We need a servo gear motor with a toothed output pinion, to drive the carriages on our customer's handling lines. They run the lines themselves and pay for every repair, so a fitter must be able to change a motor without opening the gear end or losing its grease, and change a worn pinion from the front. The gear end should run 20,000 hours before anyone opens it. Plan on 2,000 units a year.

The axes are level. Each needs 300 N of thrust all day, 1,000 N in peaks, and 50 m/min. Their amplifiers are set up for a 400 W, 200 V three-phase motor at 3,000 rpm, 8:1 gearing and a 2,500-line encoder with index and commutation signals, on 5 V. Lost motion from the gearing should stay under 0.1 mm at the rack. The rack is straight-toothed, module 2, 20 degrees and 20 mm wide. Its pitch line is 29.2 mm from the centre of a 63 mm bore in the machine plate, and its middle is 33 mm in front of our mounting face, give or take 3. Four M6 screws on an 82 mm circle hold the unit, and the pinion has to pass through that bore. They stock 60 mm frame servos, so keep that face: 50 mm pilot, four holes on a 70 mm circle, plain 14 mm shaft, 30 long.

Leads aside, there's 260 mm behind the mounting face, 70 in front, 120 across and 145 in height. One person lifts it, so 6.5 kg at most. Expect a 40 °C hall with dust and some spray. We're a gear and machining shop: hobs come from the shelf in common modules, no specials, and units are put together by hand at a bench.

## Design

## What the rack asks of the motor

A 400 W motor at 3,000 rpm gives 1.3 N m, and 3.8 N m in peaks. I assume 93 % efficiency through 8:1, so the output has 9.7 N m rated and 28.3 N m peak at 375 rpm.

The peak thrust settles the pinion. 1,000 N from 28.3 N m needs a pitch radius of 28.3 mm or less, yet the rack's pitch line is 29.2 mm away. Twenty-eight teeth of module 2 have a 28 mm radius, and a profile shift of 0.6 module makes up the other 1.2 mm. The tips come to 62.4 mm, which passes the 63 mm bore. Speed is 2π × 28 mm × 375 rpm = 66 m/min.

## Choices weighed

| Question | Taken | Rejected, and why |
|---|---|---|
| Reducer | one helical pair, 12:96 | Planetary: its ring gear has internal teeth, which a hob can't cut. Two stages: a third shaft, two more bearings and a second mesh's play, to save width that we don't need |
| Gear module | 0.8 | Module 1: a 101 mm wheel and a housing about 125 mm wide. Module 0.6: a 6.4 mm pinion core, bent to about 400 MPa at peak |
| Output teeth | 28 | 29: 28.3 / 0.029 = 976 N, too little. 27: a shift of 1.1, which leaves tips 0.5 mm thick |
| Shaft joint | slit sleeve and clamp | Jaw coupling: forgives offset, but its rubber twists and wears |
| Gear housing | iron | Aluminium: at 50 K rise a 47 mm seat opens 0.026 mm round a steel bearing that has 0.01 mm of play |

## Twelve teeth at 3,000 rpm

With a 16.3 degree helix the centres are 45 mm. The 16 mm face gives an overlap of 16 × sin 16.3° / (π × 0.8) = 1.8 teeth, for quiet running. Twelve teeth would be undercut, so the pinion is shifted +0.35 and the wheel -0.35.

Peak tooth force is 3.8 / 0.005 = 760 N. Contact stress is 190 × 2.4 × √(760 / (16 × 10) × 9/8) ≈ 1,050 MPa, so both gears are case-hardened 16MnCr5. The pinion is cut on its shaft and carried at both ends, by a 608 and a 6004. The 6004 is clamped and takes the 760 × tan 16.3° = 222 N of thrust both ways, while the 608 floats.

Each gear's teeth are 0.04 mm thin. Together that is 0.08 mm at the wheel and 0.06 mm at the rack.

## A pinion that hangs out of its housing

The rack pushes with 1,000 / cos 20° = 1,064 N, 48 mm in front of the 6204's middle. The 6203 sits 42 mm behind it. The 6204 then carries 1,064 × 90 / 42 = 2.3 kN, or about 2.9 kN with the gear force added and the rack 3 mm further out, against a static rating near 6.5 kN. Bending is highest at the 15.5 mm relief under the pinion's inner end: with the rack at its furthest, 1,064 × 32 / 366 mm³ = 93 MPa. With 39 MPa of torsion that makes 115, or 345 if a sharp corner triples it, and tempered 42CrMo4 bears about 450 in rotating bending.

The 30 mm pinion face covers the 20 mm rack at either end of its 3 mm tolerance. Straight teeth also let the unit slide out of the rack endways.

## Two shafts, one line

The motor's 14 mm shaft enters the slit end of the input shaft, and a collar with one M4 squeezes it. With 4 kN in the screw and friction of 0.12, even two plain jaws hold 0.12 × 2 × 4,000 × 0.007 = 6.7 N m, against 3.8.

A rigid joint needs alignment, so the adapter's spigot and the motor's pilot each have only 0.015 mm of play. The adapter is waisted to 46 mm. That leaves 29.5 mm between its flanges, where its own screws are laid in from the side and driven straight through the motor's tapped holes.

## The motor and its leads

The wound stator and magnet rotor are bought as a set. The stator is bonded into an extruded frame and keyed by a 2 mm pin; a shrink fit would load walls that are 1.0 mm thick at the tie screws. A bought glass disc and read head sit under the dome.

Both leads leave downward through M10 glands. The power lead's cores go to a ring board and an earth screw. The encoder's slack lies outside a cast wall that guards the disc.

Spray that gets through the motor's joints could reach the 200 V winding, and bare metal faces don't keep it out. At the flange, a 42 × 2 mm O-ring lies in a groove in the adapter, where the end of the motor's pilot squeezes it from 2 to 1.6 mm. Outside the pilot, the tie screws' notches leave only 1.5 mm of face for a seal. The flanges still meet metal to metal, so the shafts stay in line, and the ring stays in its groove when a motor is changed.

The frame's two joints are brushed with anaerobic flange sealant, spigots included, because only 1 mm of metal parts the tie screws' holes from the inside. The earth path from the frame to the power lead is then measured on every motor.

## Pieces

| Piece | Material | Process | What it asks of the shape |
|---|---|---|---|
| Gear case, cover | grey cast iron | sand-cast, bored | 2° draft, seats bored from the joint |
| Adapter | A356 | sand-cast, turned | cored middle |
| Brackets, dome | A380 | die-cast, machined | thin walls, 1 to 3° draft |
| Stator frame | 6063-T6 | extruded, bored | one section throughout |
| Input shaft, wheel | 16MnCr5 | turned, hobbed, hardened | a neck where the hob runs out |
| Output shaft | 42CrMo4 | turned, ground | steps rising to one shoulder |
| Output pinion | C45 | turned, hobbed, induction-hardened | hub clear of the teeth |
| Motor shaft, collar, end washer | C45 | turned | |
| Encoder hub | 6061-T6 | turned, milled | |
| Two boards | FR4 | etched | |
| Gaskets | fibre board; nitrile at the dome | die-cut | flat |

Bearings, seals, circlips, keys, dowels, glands and plugs are bought.

## Building and repairing it

1. The output shaft, with wheel and bearings, goes into the case. The cover follows over two dowels, one in a round hole and one in a slot that takes up the scatter in their distance.
2. The input shaft is wound into mesh through the cover's 42 mm bore.
3. The adapter brings its own seal, which closes the gear end.
4. The O-ring is laid in the adapter and the finished motor slides in. Its flange is tightened first and the clamp second, so the shafts aren't pulled endways.

To change a motor, the fitter pulls a rubber plug, loosens the clamp through an 8 mm hole and undoes four M4 screws. The grease stays behind the adapter's seal, and the encoder stays phased inside its motor. The output pinion comes off after one M6 screw.

## Check against the brief

- **Thrust, 300 N all day:** 9.7 / 0.028 = 346 N on torque; the temperature is to be tested.
- **Thrust, 1,000 N peak:** 1,010 N calculated. The 1 % margin rests on the assumed efficiency, so to be tested; a shortfall needs more peak current, which the buyer must allow.
- **Speed, power, ratio:** met, at 66 m/min against 50, 408 W and exactly 8:1.
- **Supply and encoder:** met, with a 200 V three-phase winding and a 2,500-line disc with index and commutation tracks, read on 5 V.
- **40 °C hall:** to be tested, the encoder board above all.
- **Lost motion under 0.1 mm:** missed. The gear pair gives 0.06 mm and the output pinion's teeth are 0.05 mm thin, so 0.11 mm in all, before centre distance, key play and bearing play. Setting the rack 0.07 mm nearer would take up the pinion's share. Fuller teeth alone won't do: an estimated 0.02 mm of play at each output bearing, half of it round the outer ring, lets the overhung pinion shift 0.02 × (90 + 48) / 42 = 0.07 mm. Before release the output bearings must be preloaded endways and seated closer, and the gears and the output pinion cut less thin, by amounts worked out together so that the total stays under 0.1 mm and no mesh binds. The model doesn't have these changes yet.
- **20,000 hours:** the 608 is the shortest-lived gear bearing, at (3,400 / 190)³ million turns, or about 30,000 h at rated torque but 1,300 h at peak. The buyer must say what share of the time is peaks, so that the life can be worked out. Shaft offset and seal wear aren't in that, so to be tested.
- **Room:** met, at 227 of 260 mm behind the face, 62 of 70 in front, 105 of 120 across and 128 of 145 high.
- **Mass:** met, at 5.7 of 6.5 kg.
- **Rack and plate faces:** met, with the pitch line at 28 + 1.2 = 29.2 mm, the pinion's middle 33 mm out, a 63 mm pilot and four M6 on 82 mm.
- **Motor face:** met in size. A stocked motor with a looser pilot than ours would put more offset into the rigid joint, so the joint must be made to flex, and running with one is to be tested.
- **Motor and pinion changes:** met by the layout.
- **Dust and spray:** the gear end, the dome and the motor's flange have seals or gaskets, and the frame's joints have sealant; to be tested. The output seal has no dust lip; form AS must replace form A. Water inside could reach the 200 V winding, so a finished unit must be sprayed before release.
- **Common hobs:** met, with modules 0.8 and 2.
- **2,000 a year, built by hand:** not shown; bench time and the cost of three die-casting dies must be worked out.

Weak spots:

- Shaft offset may reach an estimated 0.025 mm, slightly more than the bearings' play takes up. Before release the joint must be made to flex; closer fits alone wouldn't help with a stocked motor.
- The encoder board may reach an estimated 104 °C in still air, and its socket is rated to 105. That is too close: a socket and plug for more heat must be chosen.
- The front motor bearing sits in aluminium, and its seat opens about 0.02 mm when hot. It needs a steel liner, or the ring may creep.
- The cover's wall between its two bearing seats is 2.7 mm at the circlip groove; its strength under the 6203's peak load must be worked out.
- There is no brake, so the unit must stay on level axes.

design.py (build123d, millimetres) builds the pieces and their assembly, and ends with product, the parts list, where each made piece names the folder of its shop programs. Part 1 of 3:

FILE: design.py
"""Servo gear motor: 400 W AC servo, waisted adapter, one helical 8:1 stage and an output pinion.

Each piece is built along its own Z, with Y up. In the product that Z lies along X, toward the dome.
"""
import math

from build123d import *


# ---------------------------------------------------------------- standard parts and fits
PITCH = {2: 0.4, 3: 0.5, 4: 0.7, 5: 0.8, 6: 1.0}  # ISO metric coarse
CLEAR = {2: 2.4, 3: 3.4, 4: 4.5, 5: 5.5, 6: 6.6}  # ISO 273 medium
CAP_HEAD = {3: (5.5, 2.5), 4: (7, 3), 5: (8.5, 4), 6: (10, 5)}  # ISO 4762: head, key
LOW_HEAD = (7, 2.5, 2.8)  # DIN 7984 M4: head, key, height
POINT = math.tan(math.radians(31))  # depth of a 118 degree drill point for each mm of radius
OUTPUT_BEARING = (20, 47, 14)  # 6204: bore, outside, width
TAIL_BEARING = (17, 40, 12)  # 6203
INPUT_BEARING = (20, 42, 12)  # 6004
NOSE_BEARING = (8, 22, 7)  # 608
FRONT_BEARING = (15, 35, 11)  # 6202
REAR_BEARING = (12, 28, 8)  # 6001
OUTPUT_SEAL = (20, 35, 7)  # DIN 3760
INPUT_SEAL = (19, 27, 4)  # a grease seal without a spring, for little drag
NOSE_CAP = (24, 7)  # sealing cap: outside, width
SEAL_FIT, LIP_FIT, LIGHT_LIP_FIT = 0.2, 0.8, 0.5  # over size outside, to DIN 3760; under size at the free lip
SHAFT_CLIP = {8: (7.6, 0.9, 0.8), 15: (14.3, 1.1, 1), 17: (16.2, 1.1, 1), 20: (19, 1.3, 1.2), 22: (21, 1.3, 1.2)}  # DIN 471: groove diameter, groove width, thickness
BORE_CLIP = {35: (37, 1.6, 1.5), 42: (44.5, 1.85, 1.75)}  # DIN 472, likewise
WHEEL_KEY, PINION_KEY = (6, 3.5, 2.8), (5, 3, 2.3)  # DIN 6885 A: side, depth in the shaft, depth in the hub
LOCK_WASHER = {3: (3.1, 5.6, 1), 4: (4.1, 7, 1.2), 6: (6.1, 9.9, 1.6)}  # DIN 7980: bore, outside, thickness
DOWEL_D, DOWEL_L, DOWEL_DRILL, DOWEL_REAMED = 4, 12, 3.8, 6.5  # ISO 2338
# Every bearing is tight on its shaft and slides in its housing, so it keeps its clearance and no press goes through its balls
K5, SMALL_K5, H6 = 0.006, 0.004, 0.01  # over size in a bearing, and in one of 10 or less; play at a shaft's end or round an outer ring
PRESS, SLIP = 0.03, 0.03  # over size in a hub, under size in a pilot
CLOSE = 0.015  # under size in the pilots that line the motor's shaft up with the input shaft
BOND_GAP = 0.05  # for the epoxy round the stator, which leaves the frame's thin walls without hoop stress
DOWEL_TIGHT, DOWEL_PLAY = 0.006, 0.01  # the pin is m6; the cover's round hole is reamed over size
LEAD_IN, SMALL_LEAD_IN = 0.5, 0.3
CENTRE_HOLE_D = 3  # 60 degrees
RELIEF_W, RELIEF_DEPTH = 1.5, 0.25  # run-out for the wheel at a ground shoulder
GASKET = 0.5  # fibre board, which the screws squeeze by a tenth; drawn unsqueezed
DOME_GASKET, DOME_GAP = 1, 0.8  # rubber, free and squeezed
SAND_DRAFT, DIE_DRAFT, CORE_DRAFT = 2, 1, 3

# ---------------------------------------------------------------- gearing
CENTRES = 45
MODULE, INPUT_TEETH, WHEEL_TEETH, SHIFT, BACKLASH = 0.8, 12, 96, 0.35, 0.04
RATIO = WHEEL_TEETH / INPUT_TEETH
HELIX = math.degrees(math.acos(MODULE * (INPUT_TEETH + WHEEL_TEETH) / (2 * CENTRES)))
INPUT_FACE, WHEEL_FACE = 20, 16
WHEEL_BORE, WHEEL_HUB_D, WHEEL_HUB_L, WHEEL_KEY_L = 22, 34, 22, 18
WINDOW_D, WINDOW_CIRCLE_D, WINDOWS = 16, 54, 6

# ---------------------------------------------------------------- output pinion
PINION_MODULE, PINION_TEETH, PINION_SHIFT = 2, 28, 0.6
PINION_BACKLASH, PINION_FACE, PINION_EDGE, HUB_EDGE = 0.05, 30, 0.5, 0.3
PINION_HUB_D, PINION_HUB_L, PINION_BORE, PINION_KEY_L = 38, 14, 16, 32
PINION_L = PINION_FACE + PINION_HUB_L
END_WASHER_D, END_WASHER_T, END_SCREW_L, END_GAP = 26, 6, 16, 0.5

# ---------------------------------------------------------------- gear case and cover
CASE_L, COVER_L = 44, 33
BULGE_R, LOBE_R = 51.5, 26.5
SHOULDER_W, SHOULDER_TOP, SHOULDER_R = 80, 6, 7
BLEND_R, EDGE_R = 4, 1.5
PAD_W, PAD_T, PAD_R, PAD_STEP, PAD_BLEND = 60, 13.5, 2, 3.5, 1.4
PARTING = COVER_L - PAD_T + EDGE_R  # the cover is widest at its pad's rounded edge
BACK_FACE = COVER_L - PAD_STEP
BOSS_X, BOSS_Y, BOSS_R = 31.5, -4, 8.5
BEAD_W, BEAD_H = 1.2, 0.4  # centre line across the back face
EAR_CIRCLE_R, EAR_ANGLE = 49, 30  # lower screw lugs
CASE_SCREW_L, CASE_SCREW_GRIP, CASE_COUNTERBORE_D = 35, 25, 9
ROOM_R, ROOM_LOBE_R, CASE_ROOM, COVER_ROOM = 44, 19, 22, 6.5  # gear room
POCKET_R, POCKET_W, FLOOR_T = 36, 13, 6  # grease pockets round the bearing bosses
CASE_POCKETS = [(-22, 44), (158, 44), (248, 44)]  # start and sweep
COVER_POCKETS = [(-66, 84), (162, 84)]
DOWEL_X, DOWEL_Y = 35.5, -11.5  # in the thick of the shoulders
DOWEL_SLOT_W, DOWEL_SLOT_RUN = DOWEL_D + SLIP, 0.6  # the cover's second dowel lies in a slot, which takes up the scatter of their distance
MOUTH_EDGE = 0.3  # chamfer on the screw holes of the mounting face
PILOT_D, PILOT_H, MOUNT_CIRCLE_D, MOUNT_THREAD_L = 63, 3, 82, 12  # mounting face; the pinion passes through the host's bore for the pilot
SEAL_STOP_D = 32
SHIM_T = 0.5  # picked at assembly for 0.05 of end float in the output shaft, which is drawn without it
FILL_Y, FILL_SEAT_D, FILL_SEAT_DEPTH, FILL_SCREW_L, FILL_WASHER_T = -76, 11, 3, 8, 1
OUTPUT_AXIS = (0, -CENTRES)
BOSS_HOLES = [(side * BOSS_X, BOSS_Y) for side in (-1, 1)]
EAR_HOLES = [(side * EAR_CIRCLE_R * math.sin(math.radians(EAR_ANGLE)), -CENTRES - EAR_CIRCLE_R * math.cos(math.radians(EAR_ANGLE))) for side in (-1, 1)]
DOWEL_HOLES = [(side * DOWEL_X, DOWEL_Y) for side in (-1, 1)]
ROUND_DOWEL, SLOT_DOWEL = DOWEL_HOLES
FILL_HOLE = (0, FILL_Y)

# ---------------------------------------------------------------- adapter and coupling
ADAPTER_L, WAIST_D, WAIST_BLEND = 42, 46, 5
CASE_FLANGE_T, MOTOR_FLANGE_T, ADAPTER_CORNER_R = 6, 6.5, 2
ADAPTER_SCREW_L = 16
SPIGOT_L, INPUT_SHIM = 7.8, (30, 0.2)  # the shim (bore, thickness) is picked so that the spigot clamps the input bearing
COUPLING_ROOM_D, COUPLING_ROOM_L, WEB_D, WEB_T, CLIP_ROOM_D, CLIP_ROOM_L = 38, 34, 22, 6, 33, 4
ACCESS_D, ACCESS_PAD_W, ACCESS_FACE, PILOT_ROOM = 8, 15.5, 23.5, 3.5
FLANGE_RING, RING_GROOVE = (42, 2), (42.4, 47.6, 1.1)  # O-ring: bore, section; its groove under the motor's pilot: inside, outside, depth
COLLAR_D, COLLAR_W, COLLAR_EDGE = 35, 12, 0.3
RECESS_D, RECESS_L = 18.4, 1.5  # lies over the sleeve's root: the wrong way round, the collar covers its circlip's groove
CLAMP_OFFSET, CLAMP_SEAT, CLAMP_NOTCH_W, CLAMP_SCREW_L = 13, 3.5, 7.5, 12
SLEEVE_D, SLEEVE_BORE_L, SLEEVE_END, SLIT_W, SLIT_L = 17, 26, 3, 1.5, 23
NOSE_END, NECK_D, NECK_L, INPUT_SHOULDER_D, INPUT_SHOULDER_L = 2, 8.4, 13, 24, 3
CLIP_LAND_L, SEAL_TRACK_L, SLEEVE_ROOT_D, SLEEVE_ROOT_L = 3.5, 9.5, 18, 18.5
OUTPUT_TRACK_D, OUTPUT_TRACK_L = 19.9, 11  # 20 h11, which the bearing passes without touching
OUTPUT_SHOULDER_D, OUTPUT_SHOULDER_L = 26, 3

# ---------------------------------------------------------------- motor; flange, pilot and shaft are those of the 60 mm servo frame
FLANGE_W, FLANGE_T, FLANGE_R, BOLT_CIRCLE_D = 60, 6, 3, 70
MOTOR_PILOT_D, MOTOR_PILOT_H, MOTOR_SHAFT_D, MOTOR_SHAFT_L = 50, 3, 14, 30
MOTOR_SCREW_L = 14  # right through the adapter's flange, at 2.5 N m
BODY_R, FLANK_OFFSET, RIB_IN, RIB_OUT = 30, 3.5, 9.5, 13.7
FRONT_L, FRAME_L, REAR_L, DOME_L = 18.5, 53.5, 13.5, 21
SCORE_ANGLE, SCORE_W, SCORE_DEPTH = 46, 0.8, 0.3  # fine lines along the frame
TIE_X, TIE_Y, TIE_SCREW_L, NOTCH_W, NOTCH_DEPTH = 12.5, 27, 75, 6.5, 3.8
NOTCH_PAD_W, NOTCH_PAD_T = 18.5, 7.5
REGISTER_H, FRONT_REGISTER_D, BRACKET_ROOM_D, BEARING_WALL = 2, 53, 50.5, 3
FRONT_SEAT, FRONT_FLOOR, FRONT_STOP_T, FRONT_HOLE_D, WEB_RIB_T = 1.5, 2.5, 2.5, 28, 2.5
REAR_SEAT, REAR_FLOOR, REAR_HOLE_D, WAVE_GAP, WAVE_T = 12, 12.5, 14, 1, 0.3
STATOR_D, STATOR_BORE, STACK_L, STACK_START, SLOTS, POLES = 54, 30, 40, 4.5, 12, 10
YOKE_T, TOOTH_W, SHOE_T, SLOT_GAP, COIL_T, COIL_END = 3.5, 4.2, 1.3, 1.5, 2, 5
STATOR_PIN_D, STATOR_PIN_L, STATOR_NOTCH = 2, 4, (2.1, 1.2)  # a solid pin keys the stator to its frame, from below
STATOR_PIN_HOLE_D = 1.98  # reamed under size, so that the pin shuts it
ROTOR_D, ROTOR_BORE, MAGNET_T, MAGNET_GAP, ROTOR_SHOULDER_D = 29, 16, 2.7, 1.2, 19
DOME_R, DOME_WALL = 14.5, 2
DIMPLE_D, DIMPLE_DEPTH, DIMPLE_AT = 1.6, 0.5, (-12, BODY_R, 5)
DOME_PILOT_D, DOME_PILOT_H = 55.6, 2
DOME_SCREW_R, DOME_SCREW_ANGLES, DOME_SCREW_L, COLUMN_D, COLUMN_BORE, COLUMN_FLOOR = 24, (45, 225), 8, 9, 6.2, 2.5
LUG_D, LUG_TOP, EARTH_R, EARTH_ANGLE, EARTH_SCREW_L, EARTH_LUG_T = 6, 4, 22, 340, 6, 0.6
EARTH_LUG_L, EARTH_LUG_WAY, DOME_WASHER = 7, EARTH_ANGLE - 100, (3.2, 6, 0.5)

# ---------------------------------------------------------------- encoder, boards and the leads' ends
STUB_D, STUB_L, TAIL_NECK_D, TAIL_NECK_L = 8, 6, 11.5, 7.5
HUB_L, HUB_BORE_L, HUB_FLANGE_D, HUB_FLANGE_T, HUB_SCREW_L = 11.5, 6.5, 17, 3, 12
HUB_HEX, HUB_HEX_L, HUB_HOLE_D = 10, 3, 13.5  # the hub's hexagon stands up through the board, where a box spanner phases the disc
DISC_D, DISC_BORE, DISC_T = 30, 12, 1
POST_D, POST_TOP, POST_R, POST_ANGLES, BOARD_SCREW_L = 6, 26, 19.5, (105, 210, 330), 8
GUARD_R, GUARD_T, GUARD_GAP = 18, 2.5, 0.5  # a wall between two posts, up to just under the board, keeps the lead's slack off the disc
BOARD_T, BOARD_D, BOARD_FLAT, BOARD_NOTCH_R, BOARD_HOLE_D, BOARD_TURN = 1.6, 47, 17.5, 6, 3.2, 45
HEAD_W, HEAD_IN, HEAD_OUT, HEAD_H, HEAD_ANGLE, DISC_GAP = 12, 10.5, 20.5, 9.3, 45, 0.5
HEAD_SCREW_AT, HEAD_SCREW_L, HEAD_FOOT_W, HEAD_FOOT_T = (8.5, 17.5), 6, 5, 2
HEAD_PAD_W, HEAD_PAD_H, HEAD_PILOT_H = 23, 1, 1.5  # the read head stands on the pad, with its hollow side against the pilot
HEAD_PINS, HEAD_PIN_R, HEAD_PIN_PITCH, HEAD_PIN_D, HEAD_HOLE_D = 8, 17.5, 1.27, 0.45, 0.7
SOCKET_W, SOCKET_DEPTH, SOCKET_H, SOCKET_IN, PLUG_GRIP = 17, 5.35, 4.2, 1, 1.75  # Molex Pico-Clasp, 15 ways
RING_D, RING_BORE, COIL_PIN_R, LEAD_PAD_R, PIN_D, PIN_HOLE_D, LEAD_HOLE_D = 49, 31, 18, 21.5, 0.8, 1.1, 1.2
PHASE_ANGLES, STAR_ANGLES, TERMINAL_RING_T = (180, 150, 120), (30, 60, 90), 1.5
GLAND_D, GLAND_PITCH, GLAND_IN, GLAND_OUT, GLAND_PAD_W = 10, 1, 7, 18, 15  # cable gland M10 x 1
POWER_GLAND, ENCODER_GLAND = (31, 6.5), (32, 8)  # the pad's distance from the axis, and the gland's from the piece's front face
LEAD_D, CORE_D, SIGNAL_T, CORE_LANES = 6, 1.5, 1.2, (21.5, 19.3, 23.7)
POWER_PLUG, ENCODER_PLUG = (24, 10, 10), (24, 22, 14)  # keyed housings, 4 and 15 ways

# ---------------------------------------------------------------- stations along X; 0 is the motor's flange face
X_PAD = -ADAPTER_L - GASKET
X_COVER = X_PAD - COVER_L
X_CASE = X_COVER - GASKET
X_FACE = X_CASE - CASE_L
X_ROOM = X_CASE - CASE_ROOM
X_WHEEL = X_ROOM + OUTPUT_SHOULDER_L
X_TAIL_BEARING = X_COVER + COVER_ROOM
X_HUB = X_FACE - PILOT_H - 1
X_PINION = X_HUB - PINION_L
X_OUTPUT_SHAFT = X_PINION + END_GAP
X_NOSE_BEARING = X_ROOM - NOSE_BEARING[2]
X_INPUT_SHAFT = X_NOSE_BEARING - NOSE_END
X_INPUT_BEARING = X_ROOM + INPUT_FACE + NECK_L + INPUT_SHOULDER_L
X_TRACK = X_INPUT_BEARING + INPUT_BEARING[2] + CLIP_LAND_L
X_COLLAR = X_TRACK + SEAL_TRACK_L + SLEEVE_ROOT_L - RECESS_L
X_CLAMP = X_COLLAR + COLLAR_W / 2
X_STATOR = FRONT_L + STACK_START
X_RING = X_STATOR + STACK_L + COIL_END + TERMINAL_RING_T
X_REAR = FRONT_L + FRAME_L
X_REAR_BEARING = X_REAR + REAR_SEAT - WAVE_GAP - REAR_BEARING[2]
X_ENCODER = X_REAR_BEARING + REAR_BEARING[2] + TAIL_NECK_L
X_DOME = X_REAR + REAR_L + DOME_GAP
X_BOARD = X_REAR + POST_TOP
AXIS_Z = CENTRES + BULGE_R + PARTING * math.tan(math.radians(SAND_DRAFT))

# ---------------------------------------------------------------- sizes that follow
OUTPUT_SEAT = -CASE_ROOM - OUTPUT_BEARING[2]
SEAL_SEAT = -CASE_L - PILOT_H + LEAD_IN + OUTPUT_SEAL[2]
CAP_SEAT = -CASE_L + LEAD_IN + NOSE_CAP[1]
TAIL_SEAT = COVER_ROOM + TAIL_BEARING[2] + SHIM_T
BORE_GROOVE = X_INPUT_BEARING - X_COVER - BORE_CLIP[INPUT_BEARING[1]][2]
CASE_THREAD_L = CASE_SCREW_L - CASE_SCREW_GRIP + 1.5
ADAPTER_THREAD_L = PAD_T + 1.5  # the upper two run out under the pad
FILL_THREAD_L = FILL_SCREW_L + 1
INPUT_SEAL_SEAT = -COUPLING_ROOM_L - WEB_T
FRONT_STOP = FRONT_SEAT + FRONT_BEARING[2]
FRONT_GROOVE = FRONT_SEAT - BORE_CLIP[FRONT_BEARING[1]][2]
FRAME_BORE = STATOR_D + BOND_GAP
STATOR_PIN_Z = STACK_START + STACK_L / 2
DOME_SEAT = REAR_L + DOME_PILOT_H
HEAD_SEAT = DOME_SEAT + HEAD_PAD_H
COLUMN_FOOT = DOME_PILOT_H - DOME_GAP
SMALL_THREAD_L = 7.5
TIE_THREAD_L = NOTCH_DEPTH + TIE_SCREW_L - X_REAR + 1.2
END_THREAD_L = END_SCREW_L - END_WASHER_T + 1
HUB_THREAD_L = HUB_SCREW_L - 2
UP = (Align.CENTER, Align.CENTER, Align.MIN)
CENTRE = [(0, 0)]


def polar(radius, angle, centre=(0, 0)):
    return centre[0] + radius * math.cos(math.radians(angle)), centre[1] + radius * math.sin(math.radians(angle))


def corners(x, y):
    return [(x, y), (-x, y), (-x, -y), (x, -y)]


def slope(angle):
    return math.tan(math.radians(angle))


MOUNT_HOLES = [polar(MOUNT_CIRCLE_D / 2, 45 + 90 * k, OUTPUT_AXIS) for k in range(4)]
WINDOW_HOLES = [polar(WINDOW_CIRCLE_D / 2, 360 * (k + 0.5) / WINDOWS) for k in range(WINDOWS)]
ADAPTER_HOLES = MOTOR_HOLES = [polar(BOLT_CIRCLE_D / 2, 45 + 90 * k) for k in range(4)]
TIE_HOLES = corners(TIE_X, TIE_Y)
DOME_HOLES = [polar(DOME_SCREW_R, angle) for angle in DOME_SCREW_ANGLES]
POSTS = [polar(POST_R, angle + BOARD_TURN) for angle in POST_ANGLES]
EARTH_HOLE = polar(EARTH_R, EARTH_ANGLE)
BOARD_HOLES = [polar(POST_R, angle) for angle in POST_ANGLES]
HEAD_PIN_OFFSETS = [(k - (HEAD_PINS - 1) / 2) * HEAD_PIN_PITCH for k in range(HEAD_PINS)]
HEAD_HOLES = [polar(offset, HEAD_ANGLE + 90, polar(HEAD_PIN_R, HEAD_ANGLE)) for offset in HEAD_PIN_OFFSETS]
HEAD_SCREWS = corners(*HEAD_SCREW_AT)[:2]
COIL_PINS = [polar(COIL_PIN_R, angle) for angle in PHASE_ANGLES + STAR_ANGLES]
LEAD_PADS = [polar(LEAD_PAD_R, angle) for angle in PHASE_ANGLES]

# Shafts from their -Z end: diameter, length, and the end of a ground seat that meets a shoulder
OUTPUT_STEPS = [
    (PINION_BORE - H6, PINION_L - END_GAP, "+"),
    (OUTPUT_TRACK_D, OUTPUT_TRACK_L, "+"),
    (OUTPUT_BEARING[0] + K5, X_ROOM - X_HUB - OUTPUT_TRACK_L, "+"),
    (OUTPUT_SHOULDER_D, OUTPUT_SHOULDER_L, ""),
    (WHEEL_BORE + PRESS, X_TAIL_BEARING - X_WHEEL, "-"),
    (TAIL_BEARING[0] + K5, TAIL_BEARING[2], "-"),
]
INPUT_STEPS = [
    (NOSE_BEARING[0] + SMALL_K5, NOSE_END + NOSE_BEARING[2], "+"),
    (2 * CENTRES / (RATIO + 1) + 2 * MODULE * (1 + SHIFT), INPUT_FACE, ""),
    (NECK_D, NECK_L, ""),
    (INPUT_SHOULDER_D, INPUT_SHOULDER_L, ""),
    (INPUT_BEARING[0] + K5, INPUT_BEARING[2] + CLIP_LAND_L, "-"),
    (INPUT_SEAL[0], SEAL_TRACK_L, "-"),
    (SLEEVE_ROOT_D, SLEEVE_ROOT_L, ""),
    (SLEEVE_D - SLIP, COLLAR_W - RECESS_L + SLEEVE_END, "-"),
]
MOTOR_STEPS = [
    (MOTOR_SHAFT_D - H6, MOTOR_SHAFT_L - MOTOR_PILOT_H - 1, "+"),
    (FRONT_BEARING[0] + K5, 1 + MOTOR_PILOT_H + FRONT_SEAT + FRONT_BEARING[2], "+"),
    (ROTOR_SHOULDER_D, X_STATOR - FRONT_SEAT - FRONT_BEARING[2], ""),
    (ROTOR_BORE + PRESS, STACK_L, "-"),
    (ROTOR_BORE - 1, X_REAR_BEARING - X_STATOR - STACK_L, ""),
    (REAR_BEARING[0] + K5, REAR_BEARING[2], "-"),
    (TAIL_NECK_D, TAIL_NECK_L, ""),
    (STUB_D - H6, STUB_L, "-"),
]
INPUT_L, MOTOR_L = (sum(length for _, length, _ in steps) for steps in (INPUT_STEPS, MOTOR_STEPS))
OUTPUT_KEYS = [((PINION_L - END_GAP) / 2, PINION_KEY_L, PINION_BORE, PINION_KEY),
               (X_WHEEL - X_OUTPUT_SHAFT + WHEEL_HUB_L / 2, WHEEL_KEY_L, WHEEL_BORE, WHEEL_KEY)]  # middle, length, seat, key
# Circlips: the shaft's size, the face that the clip lies against, and the side of that face on which it lies
WHEEL_CLIP = (WHEEL_BORE, X_WHEEL + WHEEL_HUB_L, 1)
NOSE_CLIP = (NOSE_BEARING[0], X_NOSE_BEARING, -1)
INPUT_CLIP = (INPUT_BEARING[0], X_INPUT_BEARING + INPUT_BEARING[2], 1)
COLLAR_CLIP = (SLEEVE_D, X_COLLAR + COLLAR_W, 1)
FRONT_CLIP = (FRONT_BEARING[0], FRONT_SEAT, -1)
TEETH_START = X_ROOM - X_INPUT_SHAFT
WHEEL_TIP_D = 2 * CENTRES * RATIO / (RATIO + 1) + 2 * MODULE * (1 - SHIFT)
PINION_TIP_D = PINION_MODULE * (PINION_TEETH + 2 + 2 * PINION_SHIFT)
INPUT_LEAD = math.pi * 2 * CENTRES / (RATIO + 1) / slope(HELIX)
OUTPUT_TURN = 90 + 360 / WHEEL_TEETH  # the keyways stand one tooth past the top
INPUT_TURN = 180 / INPUT_TEETH - 360 * OUTPUT_SHOULDER_L / INPUT_LEAD  # a gap faces the wheel's top tooth


# ================================================================ sketches
def half_section(points):
    """A turned outline from (diameter, z) points."""
    return Face(Wire.make_polygon([(d / 2, 0, z) for d, z in points]))


def shaft_outline(steps, stock=0.0):
    """(diameter, z) along a stepped shaft with its edges broken; stock is left on the ground seats."""
    points, z = [], 0
    sizes = [0, *(d for d, _, _ in steps), 0]
    for (d, length, ground), before, after in zip(steps, sizes, sizes[2:]):
        more = stock if ground else 0
        first, last = ((d - other) / 2 if d - other < 1.2 else min(LEAD_IN, (d - other) / 5) for other in (before, after))
        points += [(d - 2 * first, z), (d + 2 * more, z + first + more)] if first > 0 else [(d + 2 * more, z)]
        z += length
        points += [(d + 2 * more, z - last - more), (d - 2 * last, z)] if last > 0 else [(d + 2 * more, z)]
    return [point for point, following in zip(points, points[1:] + [(0, 0)]) if math.dist(point, following) > 1e-6]


def shaft_reliefs(steps):
    """(floor diameter, start) of the run-out at each ground shoulder."""
    reliefs, z = [], 0
    for d, length, ground in steps:
        if ground:
            reliefs.append((round(d) - 2 * RELIEF_DEPTH, z if ground == "-" else z + length - RELIEF_W))
        z += length
    return reliefs


def clip_groove(clip, shaft_start):
    """(floor diameter, start, width) of a circlip's groove in the shaft that begins at that station."""
    size, face, side = clip
    floor_d, width, _ = SHAFT_CLIP[size]
    return floor_d, face - shaft_start - (width if side < 0 else 0), width


def gear_outline(teeth, module, shift, helix, backlash):
    """Involute teeth of 20 degrees, square to the axis, with one tooth on +X."""
    squeeze = math.cos(math.radians(helix))
    pitch_r, pressure = module * teeth / 2 / squeeze, math.atan(slope(20) / squeeze)
    base_r, tip_r, root_r = pitch_r * math.cos(pressure), pitch_r + module * (1 + shift), pitch_r - module * (1.25 - shift)
    thickness = (module * (math.pi / 2 + 2 * shift * slope(20)) - backlash) / squeeze

    def half_angle(r):
        roll = math.acos(min(base_r / r, 1))
        return math.degrees(thickness / 2 / pitch_r + math.tan(pressure) - pressure - math.tan(roll) + roll)

    start = max(base_r, root_r)
    radii = [start + (tip_r - start) * (k / 5) ** 1.5 for k in range(6)]
    edges, step = [], 360 / teeth
    for middle in (k * step for k in range(teeth)):
        for side in (-1, 1):
            flank = [Vector(polar(r, middle + side * half_angle(r))) for r in radii]
            edges.append(Edge.make_spline(flank))
            if root_r < start:
                edges.append(Edge.make_line(polar(root_r, middle + side * half_angle(start)), flank[0]))
        edges.append(Edge.make_three_point_arc(*(polar(tip_r, middle + k * half_angle(tip_r)) for k in (-1, 0, 1))))
        edges.append(Edge.make_three_point_arc(*(polar(root_r, middle + a) for a in (half_angle(start), step / 2, step - half_angle(start)))))
    return Face(Wire(edges))


def helical_teeth(teeth, module, shift, helix, backlash, start, width):
    """A toothed body from z = start; a positive helix is right-handed."""
    pitch_r = module * teeth / 2 / math.cos(math.radians(helix))
    outline = gear_outline(teeth, module, shift, helix, backlash).moved(Pos(0, 0, start))
    twist = math.degrees(width * slope(helix) / pitch_r)
    return Solid.extrude_linear_with_rotation(outline, (0, 0, start), (0, 0, width), twist)


def wrapped(circles, grow):
    """An outline that runs anticlockwise round (centre, radius) circles; a negative radius is a hollow blend."""
    circles = [(centre, radius + grow) for centre, radius in circles]
    pairs = list(zip(circles, circles[1:] + circles[:1]))
    normals = [math.degrees(math.atan2(b[1] - a[1], b[0] - a[0]) - math.acos(round((ra - rb) / math.dist(a, b), 9))) for (a, ra), (b, rb) in pairs]
    with BuildSketch() as outline:
        with BuildLine():
            for ((a, ra), (b, rb)), first, last in zip(pairs, normals[-1:] + normals, normals):
                sweep = (last - first) % math.copysign(360, ra)
                ThreePointArc(*(polar(ra, first + sweep * k / 2, a) for k in range(3)))
                if math.dist(polar(ra, last, a), polar(rb, last, b)) > 0.01:
                    Line(polar(ra, last, a), polar(rb, last, b))
        make_face()
    return outline.face()


def bulge_blends(radius, distance, angle, bulge_r):
    """The blends before and after a lobe that stands out of the bulge."""
    reach = radius + BLEND_R, bulge_r + BLEND_R
    spread = math.degrees(math.acos((reach[1] ** 2 + distance**2 - reach[0] ** 2) / (2 * distance * reach[1])))
    before, after = ((polar(reach[1], angle + way * spread, OUTPUT_AXIS), -BLEND_R) for way in (-1, 1))
    return [before, (polar(distance, angle, OUTPUT_AXIS), radius), after, (OUTPUT_AXIS, bulge_r)]


def case_outline(grow=0.0, ears=True):
    """The case at its seam: bulge, top lobe, shoulders and the two lower lugs."""
    side, top = SHOULDER_W / 2 + BLEND_R, SHOULDER_TOP + BLEND_R
    shoulder = [((side, math.sqrt((BULGE_R + BLEND_R) ** 2 - side**2) - CENTRES), -BLEND_R), ((SHOULDER_W / 2 - SHOULDER_R, SHOULDER_TOP - SHOULDER_R), SHOULDER_R),
                ((math.sqrt((LOBE_R + BLEND_R) ** 2 - top**2), top), -BLEND_R)]
    circles = [*shoulder, ((0, 0), LOBE_R), *[((-x, y), radius) for (x, y), radius in reversed(shoulder)], (OUTPUT_AXIS, BULGE_R)]
    for angle in (270 - EAR_ANGLE, 270 + EAR_ANGLE) if ears else ():
        circles += bulge_blends(BOSS_R, EAR_CIRCLE_R, angle, BULGE_R)
    return wrapped(circles, grow)


def room_outline(grow=0.0):
    return wrapped(bulge_blends(ROOM_LOBE_R, CENTRES, 90, ROOM_R), grow)


def pocket_outline(start, sweep):
    with BuildSketch() as pocket:
        SlotArc(Edge.make_three_point_arc(*(polar(POCKET_R, start + sweep * k / 2, OUTPUT_AXIS) for k in range(3))), POCKET_W)
    return pocket.face()


def flank_tangent(radius, rib_out):
    """Where the straight side of a rib runs into the round flank."""
    lean = math.atan2(radius, rib_out + FLANK_OFFSET) - math.acos((radius + FLANK_OFFSET) / math.hypot(radius, rib_out + FLANK_OFFSET))
    return polar(radius + FLANK_OFFSET, math.degrees(lean), (-FLANK_OFFSET, 0))


def motor_outline(radius=BODY_R, narrow=0.0):
    """The motor's section: round, with two ribs above and two below. narrow comes off each side of a rib."""
    rib_in, rib_out = RIB_IN + narrow, RIB_OUT - narrow
    foot, (x, y) = math.sqrt(radius**2 - rib_in**2), flank_tangent(radius, rib_out)
    with BuildSketch() as section:
        with BuildLine():
            for s in (1, -1):
                ThreePointArc((s * x, -s * y), (s * radius, 0), (s * x, s * y))
                Polyline((s * x, s * y), (s * rib_out, s * radius), (s * rib_in, s * radius), (s * rib_in, s * foot))
                ThreePointArc((s * rib_in, s * foot), (0, s * radius), (-s * rib_in, s * foot))
                Polyline((-s * rib_in, s * foot), (-s * rib_in, s * radius), (-s * rib_out, s * radius), (-s * x, s * y))
        make_face()
    return section.face()


def motor_section(z, drop):
    """The section at z, where the draft has taken drop off each side."""
    return motor_outline(BODY_R - drop, drop).moved(Pos(0, 0, z))


def frame_outline():
    """The extrusion's outside, with two fine lines along each flank."""
    lean = math.radians(90 - SCORE_ANGLE)
    reach = math.sqrt((BODY_R + FLANK_OFFSET) ** 2 - (FLANK_OFFSET * math.sin(lean)) ** 2) - FLANK_OFFSET * math.cos(lean)
    with BuildSketch() as section:
        add(motor_outline())
        for angle in (90 - SCORE_ANGLE, 90 + SCORE_ANGLE, 270 - SCORE_ANGLE, 270 + SCORE_ANGLE):
            with Locations(Rot(0, 0, angle)):
                Polygon((reach - SCORE_DEPTH, 0), (reach + SCORE_DEPTH, -SCORE_W), (reach + SCORE_DEPTH, SCORE_W), align=None, mode=Mode.SUBTRACT)
    return section.face()


def case_gasket_outline():
    with BuildSketch() as gasket:
        add(case_outline())
        add(room_outline(), mode=Mode.SUBTRACT)
        with Locations(*BOSS_HOLES, *EAR_HOLES):
            Circle(CLEAR[5] / 2, mode=Mode.SUBTRACT)
        with Locations(*DOWEL_HOLES):
            Circle(DOWEL_D / 2 + 0.15, mode=Mode.SUBTRACT)
    return gasket.face()


def adapter_gasket_outline():
    with BuildSketch() as gasket:
        RectangleRounded(PAD_W - 0.4, PAD_W - 0.4, PAD_R)
        Circle(INPUT_BEARING[1] / 2 + 0.5, mode=Mode.SUBTRACT)
        with Locations(*ADAPTER_HOLES):
            Circle(CLEAR[4] / 2, mode=Mode.SUBTRACT)
    return gasket.face()


def dome_gasket_outline():
    with BuildSketch() as gasket:
        add(motor_outline(BODY_R - 0.1, 0.1))
        Circle(DOME_PILOT_D / 2 + 0.2, mode=Mode.SUBTRACT)
    return gasket.face()


def encoder_board_outline():
    with BuildSketch() as board:
        Circle(BOARD_D / 2)
        with Locations((0, -BOARD_FLAT)):
            Rectangle(BOARD_D, BOARD_D, align=(Align.CENTER, Align.MAX), mode=Mode.SUBTRACT)
        with PolarLocations(DOME_SCREW_R, 2):
            Circle(BOARD_NOTCH_R, mode=Mode.SUBTRACT)
        Circle(HUB_HOLE_D / 2, mode=Mode.SUBTRACT)
    return board.face()


def head_pad_outline():
    with BuildSketch() as pad:
        Circle(HEAD_PAD_W / 2)
        Rectangle(HEAD_PAD_W, HEAD_OUT + 1, align=(Align.CENTER, Align.MIN))
        fillet(pad.vertices().group_by(Axis.Y)[-1], 3)
    return pad.face()


def guard_outline():
    """From post to post, on the side where the encoder's lead lies."""
    first, last = (angle + BOARD_TURN for angle in POST_ANGLES[1:])
    with BuildSketch() as guard:
        SlotArc(Edge.make_three_point_arc(*(polar(GUARD_R, angle) for angle in (first, (first + last) / 2, last))), GUARD_T)
    return guard.face()


def web_outline(diameter, radius, angle):
    """A boss that is tied to the wall outside it."""
    with BuildSketch() as web:
        SlotCenterPoint(polar((radius + BODY_R) / 2, angle), polar(radius, angle), diameter)
    return web.face()


# ================================================================ features, for use inside BuildPart
def level(z):
    return Pos(0, 0, z)


def under(z):
    """A face at z that looks toward -Z."""
    return Plane(origin=(0, 0, z), x_dir=(1, 0, 0), z_dir=(0, 0, -1))


def drafted(outline, z, height, draft):
    """A solid that rises or sinks from an outline at z and narrows as it goes."""
    solid = Solid.extrude_taper(outline if outline.normal_at().Z > 0 else -outline, (0, 0, abs(height)), draft)
    return (solid if height > 0 else solid.mirror(Plane.XY)).moved(level(z))


def bore(diameter, z0, z1, places=CENTRE):
    with Locations(*[(x, y, min(z0, z1)) for x, y in places]):
        Cylinder(diameter / 2, abs(z1 - z0), align=UP, mode=Mode.SUBTRACT)


def hollow(points, places=CENTRE):
    """Cuts a turned hollow, given as (diameter, z) points, which it joins to the axis at both ends."""
    cutter = Solid.revolve(half_section([(0, points[0][1]), *points, *([(0, points[-1][1])] if points[-1][0] else [])]), 360, Axis.Z)
    with Locations(*places):
        add(cutter, mode=Mode.SUBTRACT)


def seat(diameter, mouth, floor, places=CENTRE):
    """A bored seat with a lead-in at its mouth."""
    way = math.copysign(LEAD_IN, floor - mouth)
    hollow([(diameter + 2 * LEAD_IN, mouth), (diameter, mouth + way), (diameter, floor)], places)


def broken_mouth(diameter, mouth, edge, places):
    """A chamfer on holes that begin at z = mouth; edge is negative toward -Z."""
    hollow([(diameter + 2 * abs(edge), mouth), (diameter, mouth + edge)], places)


def tap_drill(size, thread_l):
    """Diameter and full depth of the hole under a blind thread."""
    return round(size - PITCH[size], 1), thread_l + 2.5 * PITCH[size]


def tapped(size, mouth, thread_l, places=CENTRE):
    """A blind thread from z = mouth; thread_l is negative toward -Z."""
    way = math.copysign(1, thread_l)
    core, depth = tap_drill(size, abs(thread_l))
    hollow([(size, mouth), (size, mouth + thread_l), (core, mouth + thread_l), (core, mouth + way * depth), (0, mouth + way * (depth + core / 2 * POINT))], places)


def groove(floor_d, z, width):
    revolve(half_section([(floor_d, z), (floor_d + 8, z), (floor_d + 8, z + width), (floor_d, z + width)]), Axis.Z, mode=Mode.SUBTRACT)


def stepped_shaft(steps):
    outline = shaft_outline(steps)
    revolve(half_section([(0, 0), *outline, (0, outline[-1][1])]), Axis.Z)
    for floor_d, z in shaft_reliefs(steps):
        groove(floor_d, z, RELIEF_W)


def bore_groove(size, z):
    groove_d, width, _ = BORE_CLIP[size]
    bore(groove_d, z, z + width)


def centre_hole():
    hollow([(CENTRE_HOLE_D, 0), (0, CENTRE_HOLE_D / 2 / slope(30))])


def hub_keyway(bore_d, length, key):
    side, _, room = key
    Box(bore_d / 2 + room, side, length, align=(Align.MIN, Align.CENTER, Align.MIN), mode=Mode.SUBTRACT)


def rounded_end(solid, z, radius):
    return solid.fillet(radius, [edge for edge in solid.edges() if abs(edge.center().Z - z) < 1e-3])


def gear_room(way, depth, pockets, floor):
    """The room for the gears and the grease pockets behind it."""
    with BuildPart(mode=Mode.PRIVATE) as room:
        add(rounded_end(drafted(room_outline(), 0, way * depth, SAND_DRAFT), way * depth, 0.7))
        for start, sweep in pockets:
            add(rounded_end(drafted(pocket_outline(start, sweep), way * depth, floor - way * depth, SAND_DRAFT), floor, 3))
    return room.part


# ================================================================ reducer
def case_casting():
    with BuildPart() as casting:
        add(rounded_end(drafted(case_outline(), 0, -CASE_L, SAND_DRAFT), -CASE_L, EDGE_R))
        add(gear_room(-1, CASE_ROOM, CASE_POCKETS, FLOOR_T - CASE_L), mode=Mode.SUBTRACT)
    return casting.part


def make_gear_case():
    with BuildPart() as case:
        add(case_casting())
        with Locations((*OUTPUT_AXIS, -CASE_L - PILOT_H)):
            Cylinder((PILOT_D - SLIP) / 2, PILOT_H, align=UP)
        chamfer(case.edges().group_by(Axis.Z)[0], LEAD_IN)
        seat(OUTPUT_BEARING[1] + H6, -CASE_ROOM, OUTPUT_SEAT, [OUTPUT_AXIS])
        seat(OUTPUT_SEAL[1], -CASE_L - PILOT_H, SEAL_SEAT, [OUTPUT_AXIS])
        bore(SEAL_STOP_D, SEAL_SEAT, OUTPUT_SEAT, [OUTPUT_AXIS])
        seat(NOSE_CAP[0], -CASE_L, CAP_SEAT)
        seat(NOSE_BEARING[1] + H6, CAP_SEAT, -CASE_ROOM)
        dowel_holes(DOWEL_D, -1, DOWEL_HOLES)
        tapped(5, 0, -CASE_THREAD_L, BOSS_HOLES)
        bore(CLEAR[5], 0, -CASE_L, EAR_HOLES)
        bore(CASE_COUNTERBORE_D, -CASE_SCREW_GRIP, -CASE_L, EAR_HOLES)
        tapped(6, -CASE_L, MOUNT_THREAD_L, MOUNT_HOLES)
        broken_mouth(CASE_COUNTERBORE_D, -CASE_L, MOUTH_EDGE, EAR_HOLES)
        broken_mouth(6, -CASE_L, MOUTH_EDGE, MOUNT_HOLES)
    return case.part


def dowel_pilots(way, places):
    drilled = DOWEL_REAMED + 1
    hollow([(DOWEL_DRILL, 0), (DOWEL_DRILL, way * drilled), (0, way * (drilled + DOWEL_DRILL / 2 * POINT))], places)


def dowel_holes(size, way, places):
    dowel_pilots(way, places)
    bore(size, 0, way * DOWEL_REAMED, places)
    broken_mouth(size, 0, way * SMALL_LEAD_IN, places)


def dowel_slot_outline(grow=0.0):
    """Long in the line of the two dowels, and close across it."""
    with BuildSketch() as slot:
        with Locations(SLOT_DOWEL):
            SlotCenterToCenter(DOWEL_SLOT_RUN, DOWEL_SLOT_W + 2 * grow)
    return slot.face()


def pad_outline(grow):
    with BuildSketch() as pad:
        RectangleRounded(PAD_W + 2 * grow, PAD_W + 2 * grow, PAD_R + grow)
    return pad.face()


def cover_casting(stock=0.0):
    """stock stands on the pad and the two screw bosses."""
    swell, front, boss_h = PARTING * slope(SAND_DRAFT), COVER_L - PAD_T, COVER_L + stock - PARTING - 1
    with BuildPart() as casting:
        add(drafted(case_outline(swell), PARTING, -PARTING, SAND_DRAFT))
        add(rounded_end(drafted(case_outline(swell, ears=False), PARTING, BACK_FACE - PARTING, SAND_DRAFT), BACK_FACE, EDGE_R))
        add(rounded_end(drafted(pad_outline(PAD_T / 2 * slope(SAND_DRAFT)), front, PAD_T + stock, SAND_DRAFT), front, EDGE_R))
        fillet(casting.edges(Select.NEW), PAD_BLEND)
        with Locations(*[(x, y, PARTING + 1) for x, y in BOSS_HOLES]):
            Cone(BOSS_R, BOSS_R - boss_h * slope(SAND_DRAFT), boss_h, align=UP)
        with BuildSketch(Plane.YZ):
            with Locations((-CENTRES, BACK_FACE)):
                Polygon((-BEAD_W / 2, 0), (BEAD_W / 2, 0), (0, BEAD_H), align=None)
        extrude(amount=BULGE_R - EDGE_R, both=True)
        add(gear_room(1, COVER_ROOM, COVER_POCKETS, BACK_FACE - FLOOR_T), mode=Mode.SUBTRACT)
    return casting.part


def make_case_cover():
    with BuildPart() as cover:
        add(cover_casting())
        seat(INPUT_BEARING[1] + H6, COVER_L, 0)
        bore_groove(INPUT_BEARING[1], BORE_GROOVE)
        seat(TAIL_BEARING[1] + H6, COVER_ROOM, TAIL_SEAT, [OUTPUT_AXIS])
        dowel_holes(DOWEL_D + DOWEL_PLAY, 1, [ROUND_DOWEL])
        dowel_pilots(1, [SLOT_DOWEL])
        extrude(dowel_slot_outline(), DOWEL_REAMED, mode=Mode.SUBTRACT)
        extrude(dowel_slot_outline(SMALL_LEAD_IN), SMALL_LEAD_IN, taper=45, mode=Mode.SUBTRACT)
        tapped(5, 0, CASE_THREAD_L, EAR_HOLES)
        bore(CLEAR[5], 0, COVER_L, BOSS_HOLES)
        bore(CASE_COUNTERBORE_D, CASE_SCREW_GRIP, COVER_L, BOSS_HOLES)
        tapped(4, COVER_L, -ADAPTER_THREAD_L, ADAPTER_HOLES)
        bore(FILL_SEAT_D, BACK_FACE - FILL_SEAT_DEPTH, BACK_FACE, [FILL_HOLE])
        bore(5, BACK_FACE - FILL_SEAT_DEPTH - FILL_THREAD_L, BACK_FACE, [FILL_HOLE])
        bore(5 - PITCH[5], COVER_ROOM, BACK_FACE, [FILL_HOLE])
    return cover.part


def gasket(outline, thickness=GASKET):
    with BuildPart() as sheet:
        extrude(outline, thickness, dir=(0, 0, 1))
    return sheet.part


def make_case_gasket():
    return gasket(case_gasket_outline())


def make_adapter_gasket():
    return gasket(adapter_gasket_outline())


def make_dome_gasket():
    return gasket(dome_gasket_outline(), DOME_GASKET)


def waist_section(stock=0.0):
    """The waist with its blends into both flanges; stock stands behind the case's flange."""
    low, high, r = CASE_FLANGE_T - ADAPTER_L + stock, -MOTOR_FLANGE_T, WAIST_D / 2
    with BuildSketch(Plane.XZ) as section:
        with BuildLine():
            Polyline((r + WAIST_BLEND, high), (r + WAIST_BLEND, high + 1), (0, high + 1), (0, low - 1), (r + WAIST_BLEND, low - 1), (r + WAIST_BLEND, low))
            RadiusArc((r + WAIST_BLEND, low), (r, low + WAIST_BLEND), WAIST_BLEND)
            Line((r, low + WAIST_BLEND), (r, high - WAIST_BLEND))
            RadiusArc((r, high - WAIST_BLEND), (r + WAIST_BLEND, high), WAIST_BLEND)
        make_face()
    return section.sketch.face()


def access_pad():
    """The pad round the hole through which the key reaches the clamp screw."""
    with BuildPart() as pad:
        with BuildSketch(Plane.YZ):
            with Locations((-CLAMP_OFFSET, X_CLAMP)):
                Circle(ACCESS_PAD_W / 2)
                Rectangle(ACCESS_PAD_W, -X_CLAMP - MOTOR_FLANGE_T / 2 - 1, align=(Align.CENTER, Align.MIN))
        extrude(amount=ACCESS_FACE, taper=SAND_DRAFT)
    return pad.part


def make_adapter():
    spigot_end = -ADAPTER_L - SPIGOT_L
    with BuildPart() as adapter:
        with BuildSketch(under(0)):
            RectangleRounded(FLANGE_W, FLANGE_W, ADAPTER_CORNER_R)
        extrude(amount=MOTOR_FLANGE_T)
        fillet(adapter.edges().group_by(Axis.Z)[0], EDGE_R)
        with BuildSketch(Plane.XY.offset(-ADAPTER_L)):
            RectangleRounded(PAD_W, PAD_W, ADAPTER_CORNER_R)
        extrude(amount=CASE_FLANGE_T)
        fillet(adapter.edges(Select.LAST).group_by(Axis.Z)[-1], EDGE_R)
        revolve(waist_section(), Axis.Z)
        add(access_pad())
        with Locations(level(spigot_end)):
            Cylinder((INPUT_BEARING[1] + H6 - CLOSE) / 2, SPIGOT_L, align=UP)
        chamfer(adapter.edges().group_by(Axis.Z)[0], LEAD_IN)
        seat(MOTOR_PILOT_D, 0, -PILOT_ROOM)
        bore(COUPLING_ROOM_D, 0, -COUPLING_ROOM_L)
        inside, outside, depth = RING_GROOVE
        revolve(half_section([(inside, -PILOT_ROOM - depth), (outside, -PILOT_ROOM - depth), (outside, -MOTOR_PILOT_H), (inside, -MOTOR_PILOT_H)]), Axis.Z, mode=Mode.SUBTRACT)
        bore(WEB_D, 0, spigot_end)
        seat(CLIP_ROOM_D, spigot_end, spigot_end + CLIP_ROOM_L)
        seat(INPUT_SEAL[1], spigot_end + CLIP_ROOM_L, INPUT_SEAL_SEAT)
        bore(4, 0, -MOTOR_FLANGE_T, MOTOR_HOLES)
        bore(CLEAR[4], -ADAPTER_L, CASE_FLANGE_T - ADAPTER_L, ADAPTER_HOLES)
        with Locations(Plane.YZ.location * Pos(-CLAMP_OFFSET, X_CLAMP)):
            Cylinder(ACCESS_D / 2, WAIST_D, align=UP, mode=Mode.SUBTRACT)
    return adapter.part


def make_input_shaft():
    with BuildPart() as shaft:
        stepped_shaft(INPUT_STEPS)
        centre_hole()
        with BuildPart(mode=Mode.SUBTRACT):
            with Locations(level(TEETH_START)):
                Cylinder(INPUT_SHOULDER_D / 2, INPUT_FACE, align=UP)
            add(helical_teeth(INPUT_TEETH, MODULE, SHIFT, HELIX, BACKLASH, TEETH_START, INPUT_FACE), mode=Mode.SUBTRACT)
        for clip in (NOSE_CLIP, INPUT_CLIP, COLLAR_CLIP):
            groove(*clip_groove(clip, X_INPUT_SHAFT))
        seat(MOTOR_SHAFT_D, INPUT_L, INPUT_L - SLEEVE_BORE_L)
        for turn in (0, 90):
            with Locations((0, 0, INPUT_L - SLIT_L)):
                Box(INPUT_SHOULDER_D, SLIT_W, SLIT_L, rotation=(0, 0, turn), align=UP, mode=Mode.SUBTRACT)
    return shaft.part


def recess_outline():
    return [(RECESS_D + 2 * COLLAR_EDGE, 0), (RECESS_D, COLLAR_EDGE), (RECESS_D, RECESS_L - COLLAR_EDGE), (SLEEVE_D, RECESS_L + (RECESS_D - SLEEVE_D) / 2 - COLLAR_EDGE)]

def make_clamp_collar():
    with BuildPart() as collar:
        Cylinder(COLLAR_D / 2, COLLAR_W, align=UP)
        Hole(SLEEVE_D / 2)
        chamfer(collar.edges().filter_by(GeomType.CIRCLE), COLLAR_EDGE)
        hollow([*recess_outline(), (SLEEVE_D, COLLAR_W / 2)])
        Box(SLIT_W, COLLAR_D, COLLAR_W, align=(Align.CENTER, Align.MAX, Align.MIN), mode=Mode.SUBTRACT)
        with Locations(Plane.YZ.location * Pos(-CLAMP_OFFSET, COLLAR_W / 2)):
            Cylinder(4 / 2, COLLAR_D, mode=Mode.SUBTRACT)
            Cylinder(CLEAR[4] / 2, COLLAR_D, align=UP, mode=Mode.SUBTRACT)
        with BuildSketch(Plane.YZ.offset(CLAMP_SEAT)):
            with Locations((-CLAMP_OFFSET - CLAMP_NOTCH_W / 2, COLLAR_W / 2)):
                SlotCenterToCenter(CLAMP_NOTCH_W, CLAMP_NOTCH_W)
        extrude(amount=COLLAR_D, mode=Mode.SUBTRACT)
    return collar.part


def make_gear_wheel():
    with BuildPart() as wheel:
        add(helical_teeth(WHEEL_TEETH, MODULE, -SHIFT, -HELIX, BACKLASH, 0, WHEEL_FACE))
        bore(WINDOW_D, 0, WHEEL_FACE, WINDOW_HOLES)
        Cylinder(WHEEL_HUB_D / 2, WHEEL_HUB_L, align=UP)
        seat(WHEEL_BORE, 0, WHEEL_HUB_L / 2)
        seat(WHEEL_BORE, WHEEL_HUB_L, WHEEL_HUB_L / 2)
        hub_keyway(WHEEL_BORE, WHEEL_HUB_L, WHEEL_KEY)
    return wheel.part


def make_output_shaft():
    with BuildPart() as shaft:
        stepped_shaft(OUTPUT_STEPS)
        groove(*clip_groove(WHEEL_CLIP, X_OUTPUT_SHAFT))
        for middle, length, seat_d, (side, sunk, _) in OUTPUT_KEYS:
            with BuildSketch(Plane.YZ.offset(seat_d / 2 - sunk)):
                with Locations((0, middle)):
                    SlotOverall(length, side, rotation=90)
            extrude(amount=side, mode=Mode.SUBTRACT)
        tapped(6, 0, END_THREAD_L)
    return shaft.part


def pinion_blank_outline():
    tip, edge = PINION_TIP_D, PINION_EDGE
    return [(tip - 2 * edge, 0), (tip, edge), (tip, PINION_FACE - edge), (tip - 2 * edge, PINION_FACE), (PINION_HUB_D, PINION_FACE),
            (PINION_HUB_D, PINION_L - LEAD_IN), (PINION_HUB_D - 2 * LEAD_IN, PINION_L)]


def make_output_pinion():
    with BuildPart() as pinion:
        revolve(half_section([(0, 0), *pinion_blank_outline(), (0, PINION_L)]), Axis.Z)
        with BuildPart(mode=Mode.SUBTRACT):
            Cylinder(PINION_TIP_D, PINION_FACE, align=UP)
            extrude(gear_outline(PINION_TEETH, PINION_MODULE, PINION_SHIFT, 0, PINION_BACKLASH), PINION_FACE, dir=(0, 0, 1), mode=Mode.SUBTRACT)
        seat(PINION_BORE, 0, PINION_L / 2)
        hollow([(PINION_BORE + 2 * HUB_EDGE, PINION_L), (PINION_BORE, PINION_L - HUB_EDGE), (PINION_BORE, PINION_L / 2)])
        hub_keyway(PINION_BORE, PINION_L, PINION_KEY)
    return pinion.part


def make_end_washer():
    with BuildPart() as washer:
        Cylinder(END_WASHER_D / 2, END_WASHER_T, align=UP)
        chamfer(washer.edges().filter_by(GeomType.CIRCLE), LEAD_IN)
        Hole(CLEAR[6] / 2)
    return washer.part


# ================================================================ motor
def bracket_room(mouth, boss_top, floor, boss_d):
    """The cored room of a motor bracket, round its bearing boss."""
    lean = slope(CORE_DRAFT) / 2
    outer, inner = BRACKET_ROOM_D - 2 * lean * abs(floor - mouth), boss_d + 2 * lean * abs(floor - boss_top)
    room = Solid.revolve(half_section([(0, mouth), (BRACKET_ROOM_D, mouth), (outer, floor), (inner, floor), (boss_d, boss_top), (0, boss_top)]), 360, Axis.Z)
    return room.fillet(1, room.edges().filter_by(GeomType.CIRCLE).filter_by(lambda edge: abs(edge.center().Z - floor) < 1e-3))


def flange_outline():
    with BuildSketch() as flange:
        RectangleRounded(FLANGE_W + 0.4, FLANGE_W + 0.4, FLANGE_R)
    return flange.face()


def notch_pad_outline():
    with BuildSketch() as pad:
        Rectangle(NOTCH_PAD_W - TIE_X, FLANGE_W)
    return pad.face()


def front_casting(stock=0.0):
    """stock stands on the flange face, the pilot, the rear face and the register."""
    boss_top, lean = FRONT_STOP + FRONT_STOP_T, slope(DIE_DRAFT)
    end = FRONT_L + REGISTER_H + stock
    with BuildPart() as casting:
        add(drafted(flange_outline(), -stock, FLANGE_T + stock, DIE_DRAFT))
        loft([motor_section(FLANGE_T - 1, 0), motor_section(FRONT_L + stock, (FRONT_L + stock - FLANGE_T + 1) * lean)], ruled=True)
        for side in (-1, 1):
            add(drafted(notch_pad_outline().moved(Pos(side * (NOTCH_PAD_W + TIE_X) / 2, 0)), FLANGE_T - 0.5, NOTCH_PAD_T - FLANGE_T + 0.5, CORE_DRAFT))
        turned_register(MOTOR_PILOT_D, -stock, -MOTOR_PILOT_H, stock)
        turned_register(FRONT_REGISTER_D, FRONT_L + stock, REGISTER_H, stock)
        with BuildPart(mode=Mode.SUBTRACT):
            add(bracket_room(end, boss_top, FRONT_FLOOR, FRONT_BEARING[1] + 2 * BEARING_WALL))
            for turn in (45, 135):
                with BuildSketch(Plane.XY.offset(FRONT_FLOOR - 1)):
                    Rectangle(FLANGE_W, WEB_RIB_T + 1, rotation=turn)
                extrude(amount=boss_top - FRONT_FLOOR, taper=CORE_DRAFT, mode=Mode.SUBTRACT)
    return casting.part


def register_outline(diameter, z, height):
    d = diameter - CLOSE
    return [(d - 2 * SMALL_LEAD_IN, z + height), (d, z + height - math.copysign(SMALL_LEAD_IN, height)), (d, z)]


def turned_register(diameter, z, height, stock):
    """A pilot on the face at z: drafted while it has stock, else to size with its lead-in."""
    if stock:
        root, tip = diameter + 2 * stock + 2 * abs(height) * slope(CORE_DRAFT), diameter + 2 * stock
        revolve(half_section([(0, z), (root, z), (tip, z + height), (0, z + height)]), Axis.Z)
    else:
        revolve(half_section([(0, z + height), *register_outline(diameter, z, height), (0, z)]), Axis.Z)


def make_front_bracket():
    with BuildPart() as bracket:
        add(front_casting())
        seat(FRONT_BEARING[1] + H6, -MOTOR_PILOT_H, FRONT_STOP)
        bore_groove(FRONT_BEARING[1], FRONT_GROOVE)
        bore(FRONT_HOLE_D, FRONT_STOP, FRONT_STOP + FRONT_STOP_T)
        bore(CLEAR[4], 0, FLANGE_T, MOTOR_HOLES)
        bore(CLEAR[3], 0, FRONT_L, TIE_HOLES)
        with BuildSketch():
            with Locations(*[(x, y + math.copysign(NOTCH_W / 2, y)) for x, y in TIE_HOLES]):
                SlotCenterToCenter(NOTCH_W, NOTCH_W, rotation=90)
        extrude(amount=NOTCH_DEPTH, mode=Mode.SUBTRACT)
    return bracket.part


def make_stator_frame():
    with BuildPart() as frame:
        extrude(frame_outline(), FRAME_L, dir=(0, 0, 1))
        hollow([(FRONT_REGISTER_D + 0.6, 0), (FRONT_REGISTER_D, 0.3), (FRONT_REGISTER_D, STACK_START), (FRAME_BORE, STACK_START), (FRAME_BORE, FRAME_L - 0.3), (FRAME_BORE + 0.6, FRAME_L)])
        bore(CLEAR[3], 0, FRAME_L, TIE_HOLES)
        with Locations(Plane.XZ.location * Pos(0, STATOR_PIN_Z)):
            Cylinder(STATOR_PIN_HOLE_D / 2, BODY_R, align=UP, mode=Mode.SUBTRACT)
    return frame.part


def rear_room(stock):
    """The inside, less the lugs for the dome's screws and the earth."""
    with BuildPart() as room:
        add(bracket_room(-REGISTER_H - stock, REAR_SEAT - WAVE_GAP - REAR_BEARING[2] - LEAD_IN, REAR_FLOOR, REAR_BEARING[1] + 2 * BEARING_WALL))
        for radius, angle in [(DOME_SCREW_R, a) for a in DOME_SCREW_ANGLES] + [(EARTH_R, EARTH_ANGLE)]:
            add(drafted(web_outline(LUG_D, radius, angle), REAR_FLOOR, LUG_TOP - REAR_FLOOR, CORE_DRAFT), mode=Mode.SUBTRACT)
    return room.part


def gland_seat(gland):
    """The face that a gland bears on: under the piece, and leaning with the draft. Its Y runs along the piece."""
    reach, z = gland
    return Plane(origin=(0, z * slope(DIE_DRAFT) - reach, z), x_dir=(1, 0, 0), z_dir=(0, -1, slope(DIE_DRAFT)))


def gland_pad(gland, start, end, round_top=False):
    """The pad under a gland, from z = start to end."""
    half, lean, reach = GLAND_PAD_W / 2, slope(DIE_DRAFT), GLAND_PAD_W
    top = 0 if round_top else reach
    with BuildPart() as pad:
        with BuildSketch(gland_seat(gland)):
            Polygon((-half - reach * lean, -reach), (half + reach * lean, -reach), (half - top * lean, top), (top * lean - half, top), align=None)
            if round_top:
                Circle(half)
        extrude(amount=BRACKET_ROOM_D / 2 - 1 - gland[0])
        split(bisect_by=Plane.XY.offset(start))
        split(bisect_by=Plane.XY.offset(end), keep=Keep.BOTTOM)
    return pad.part
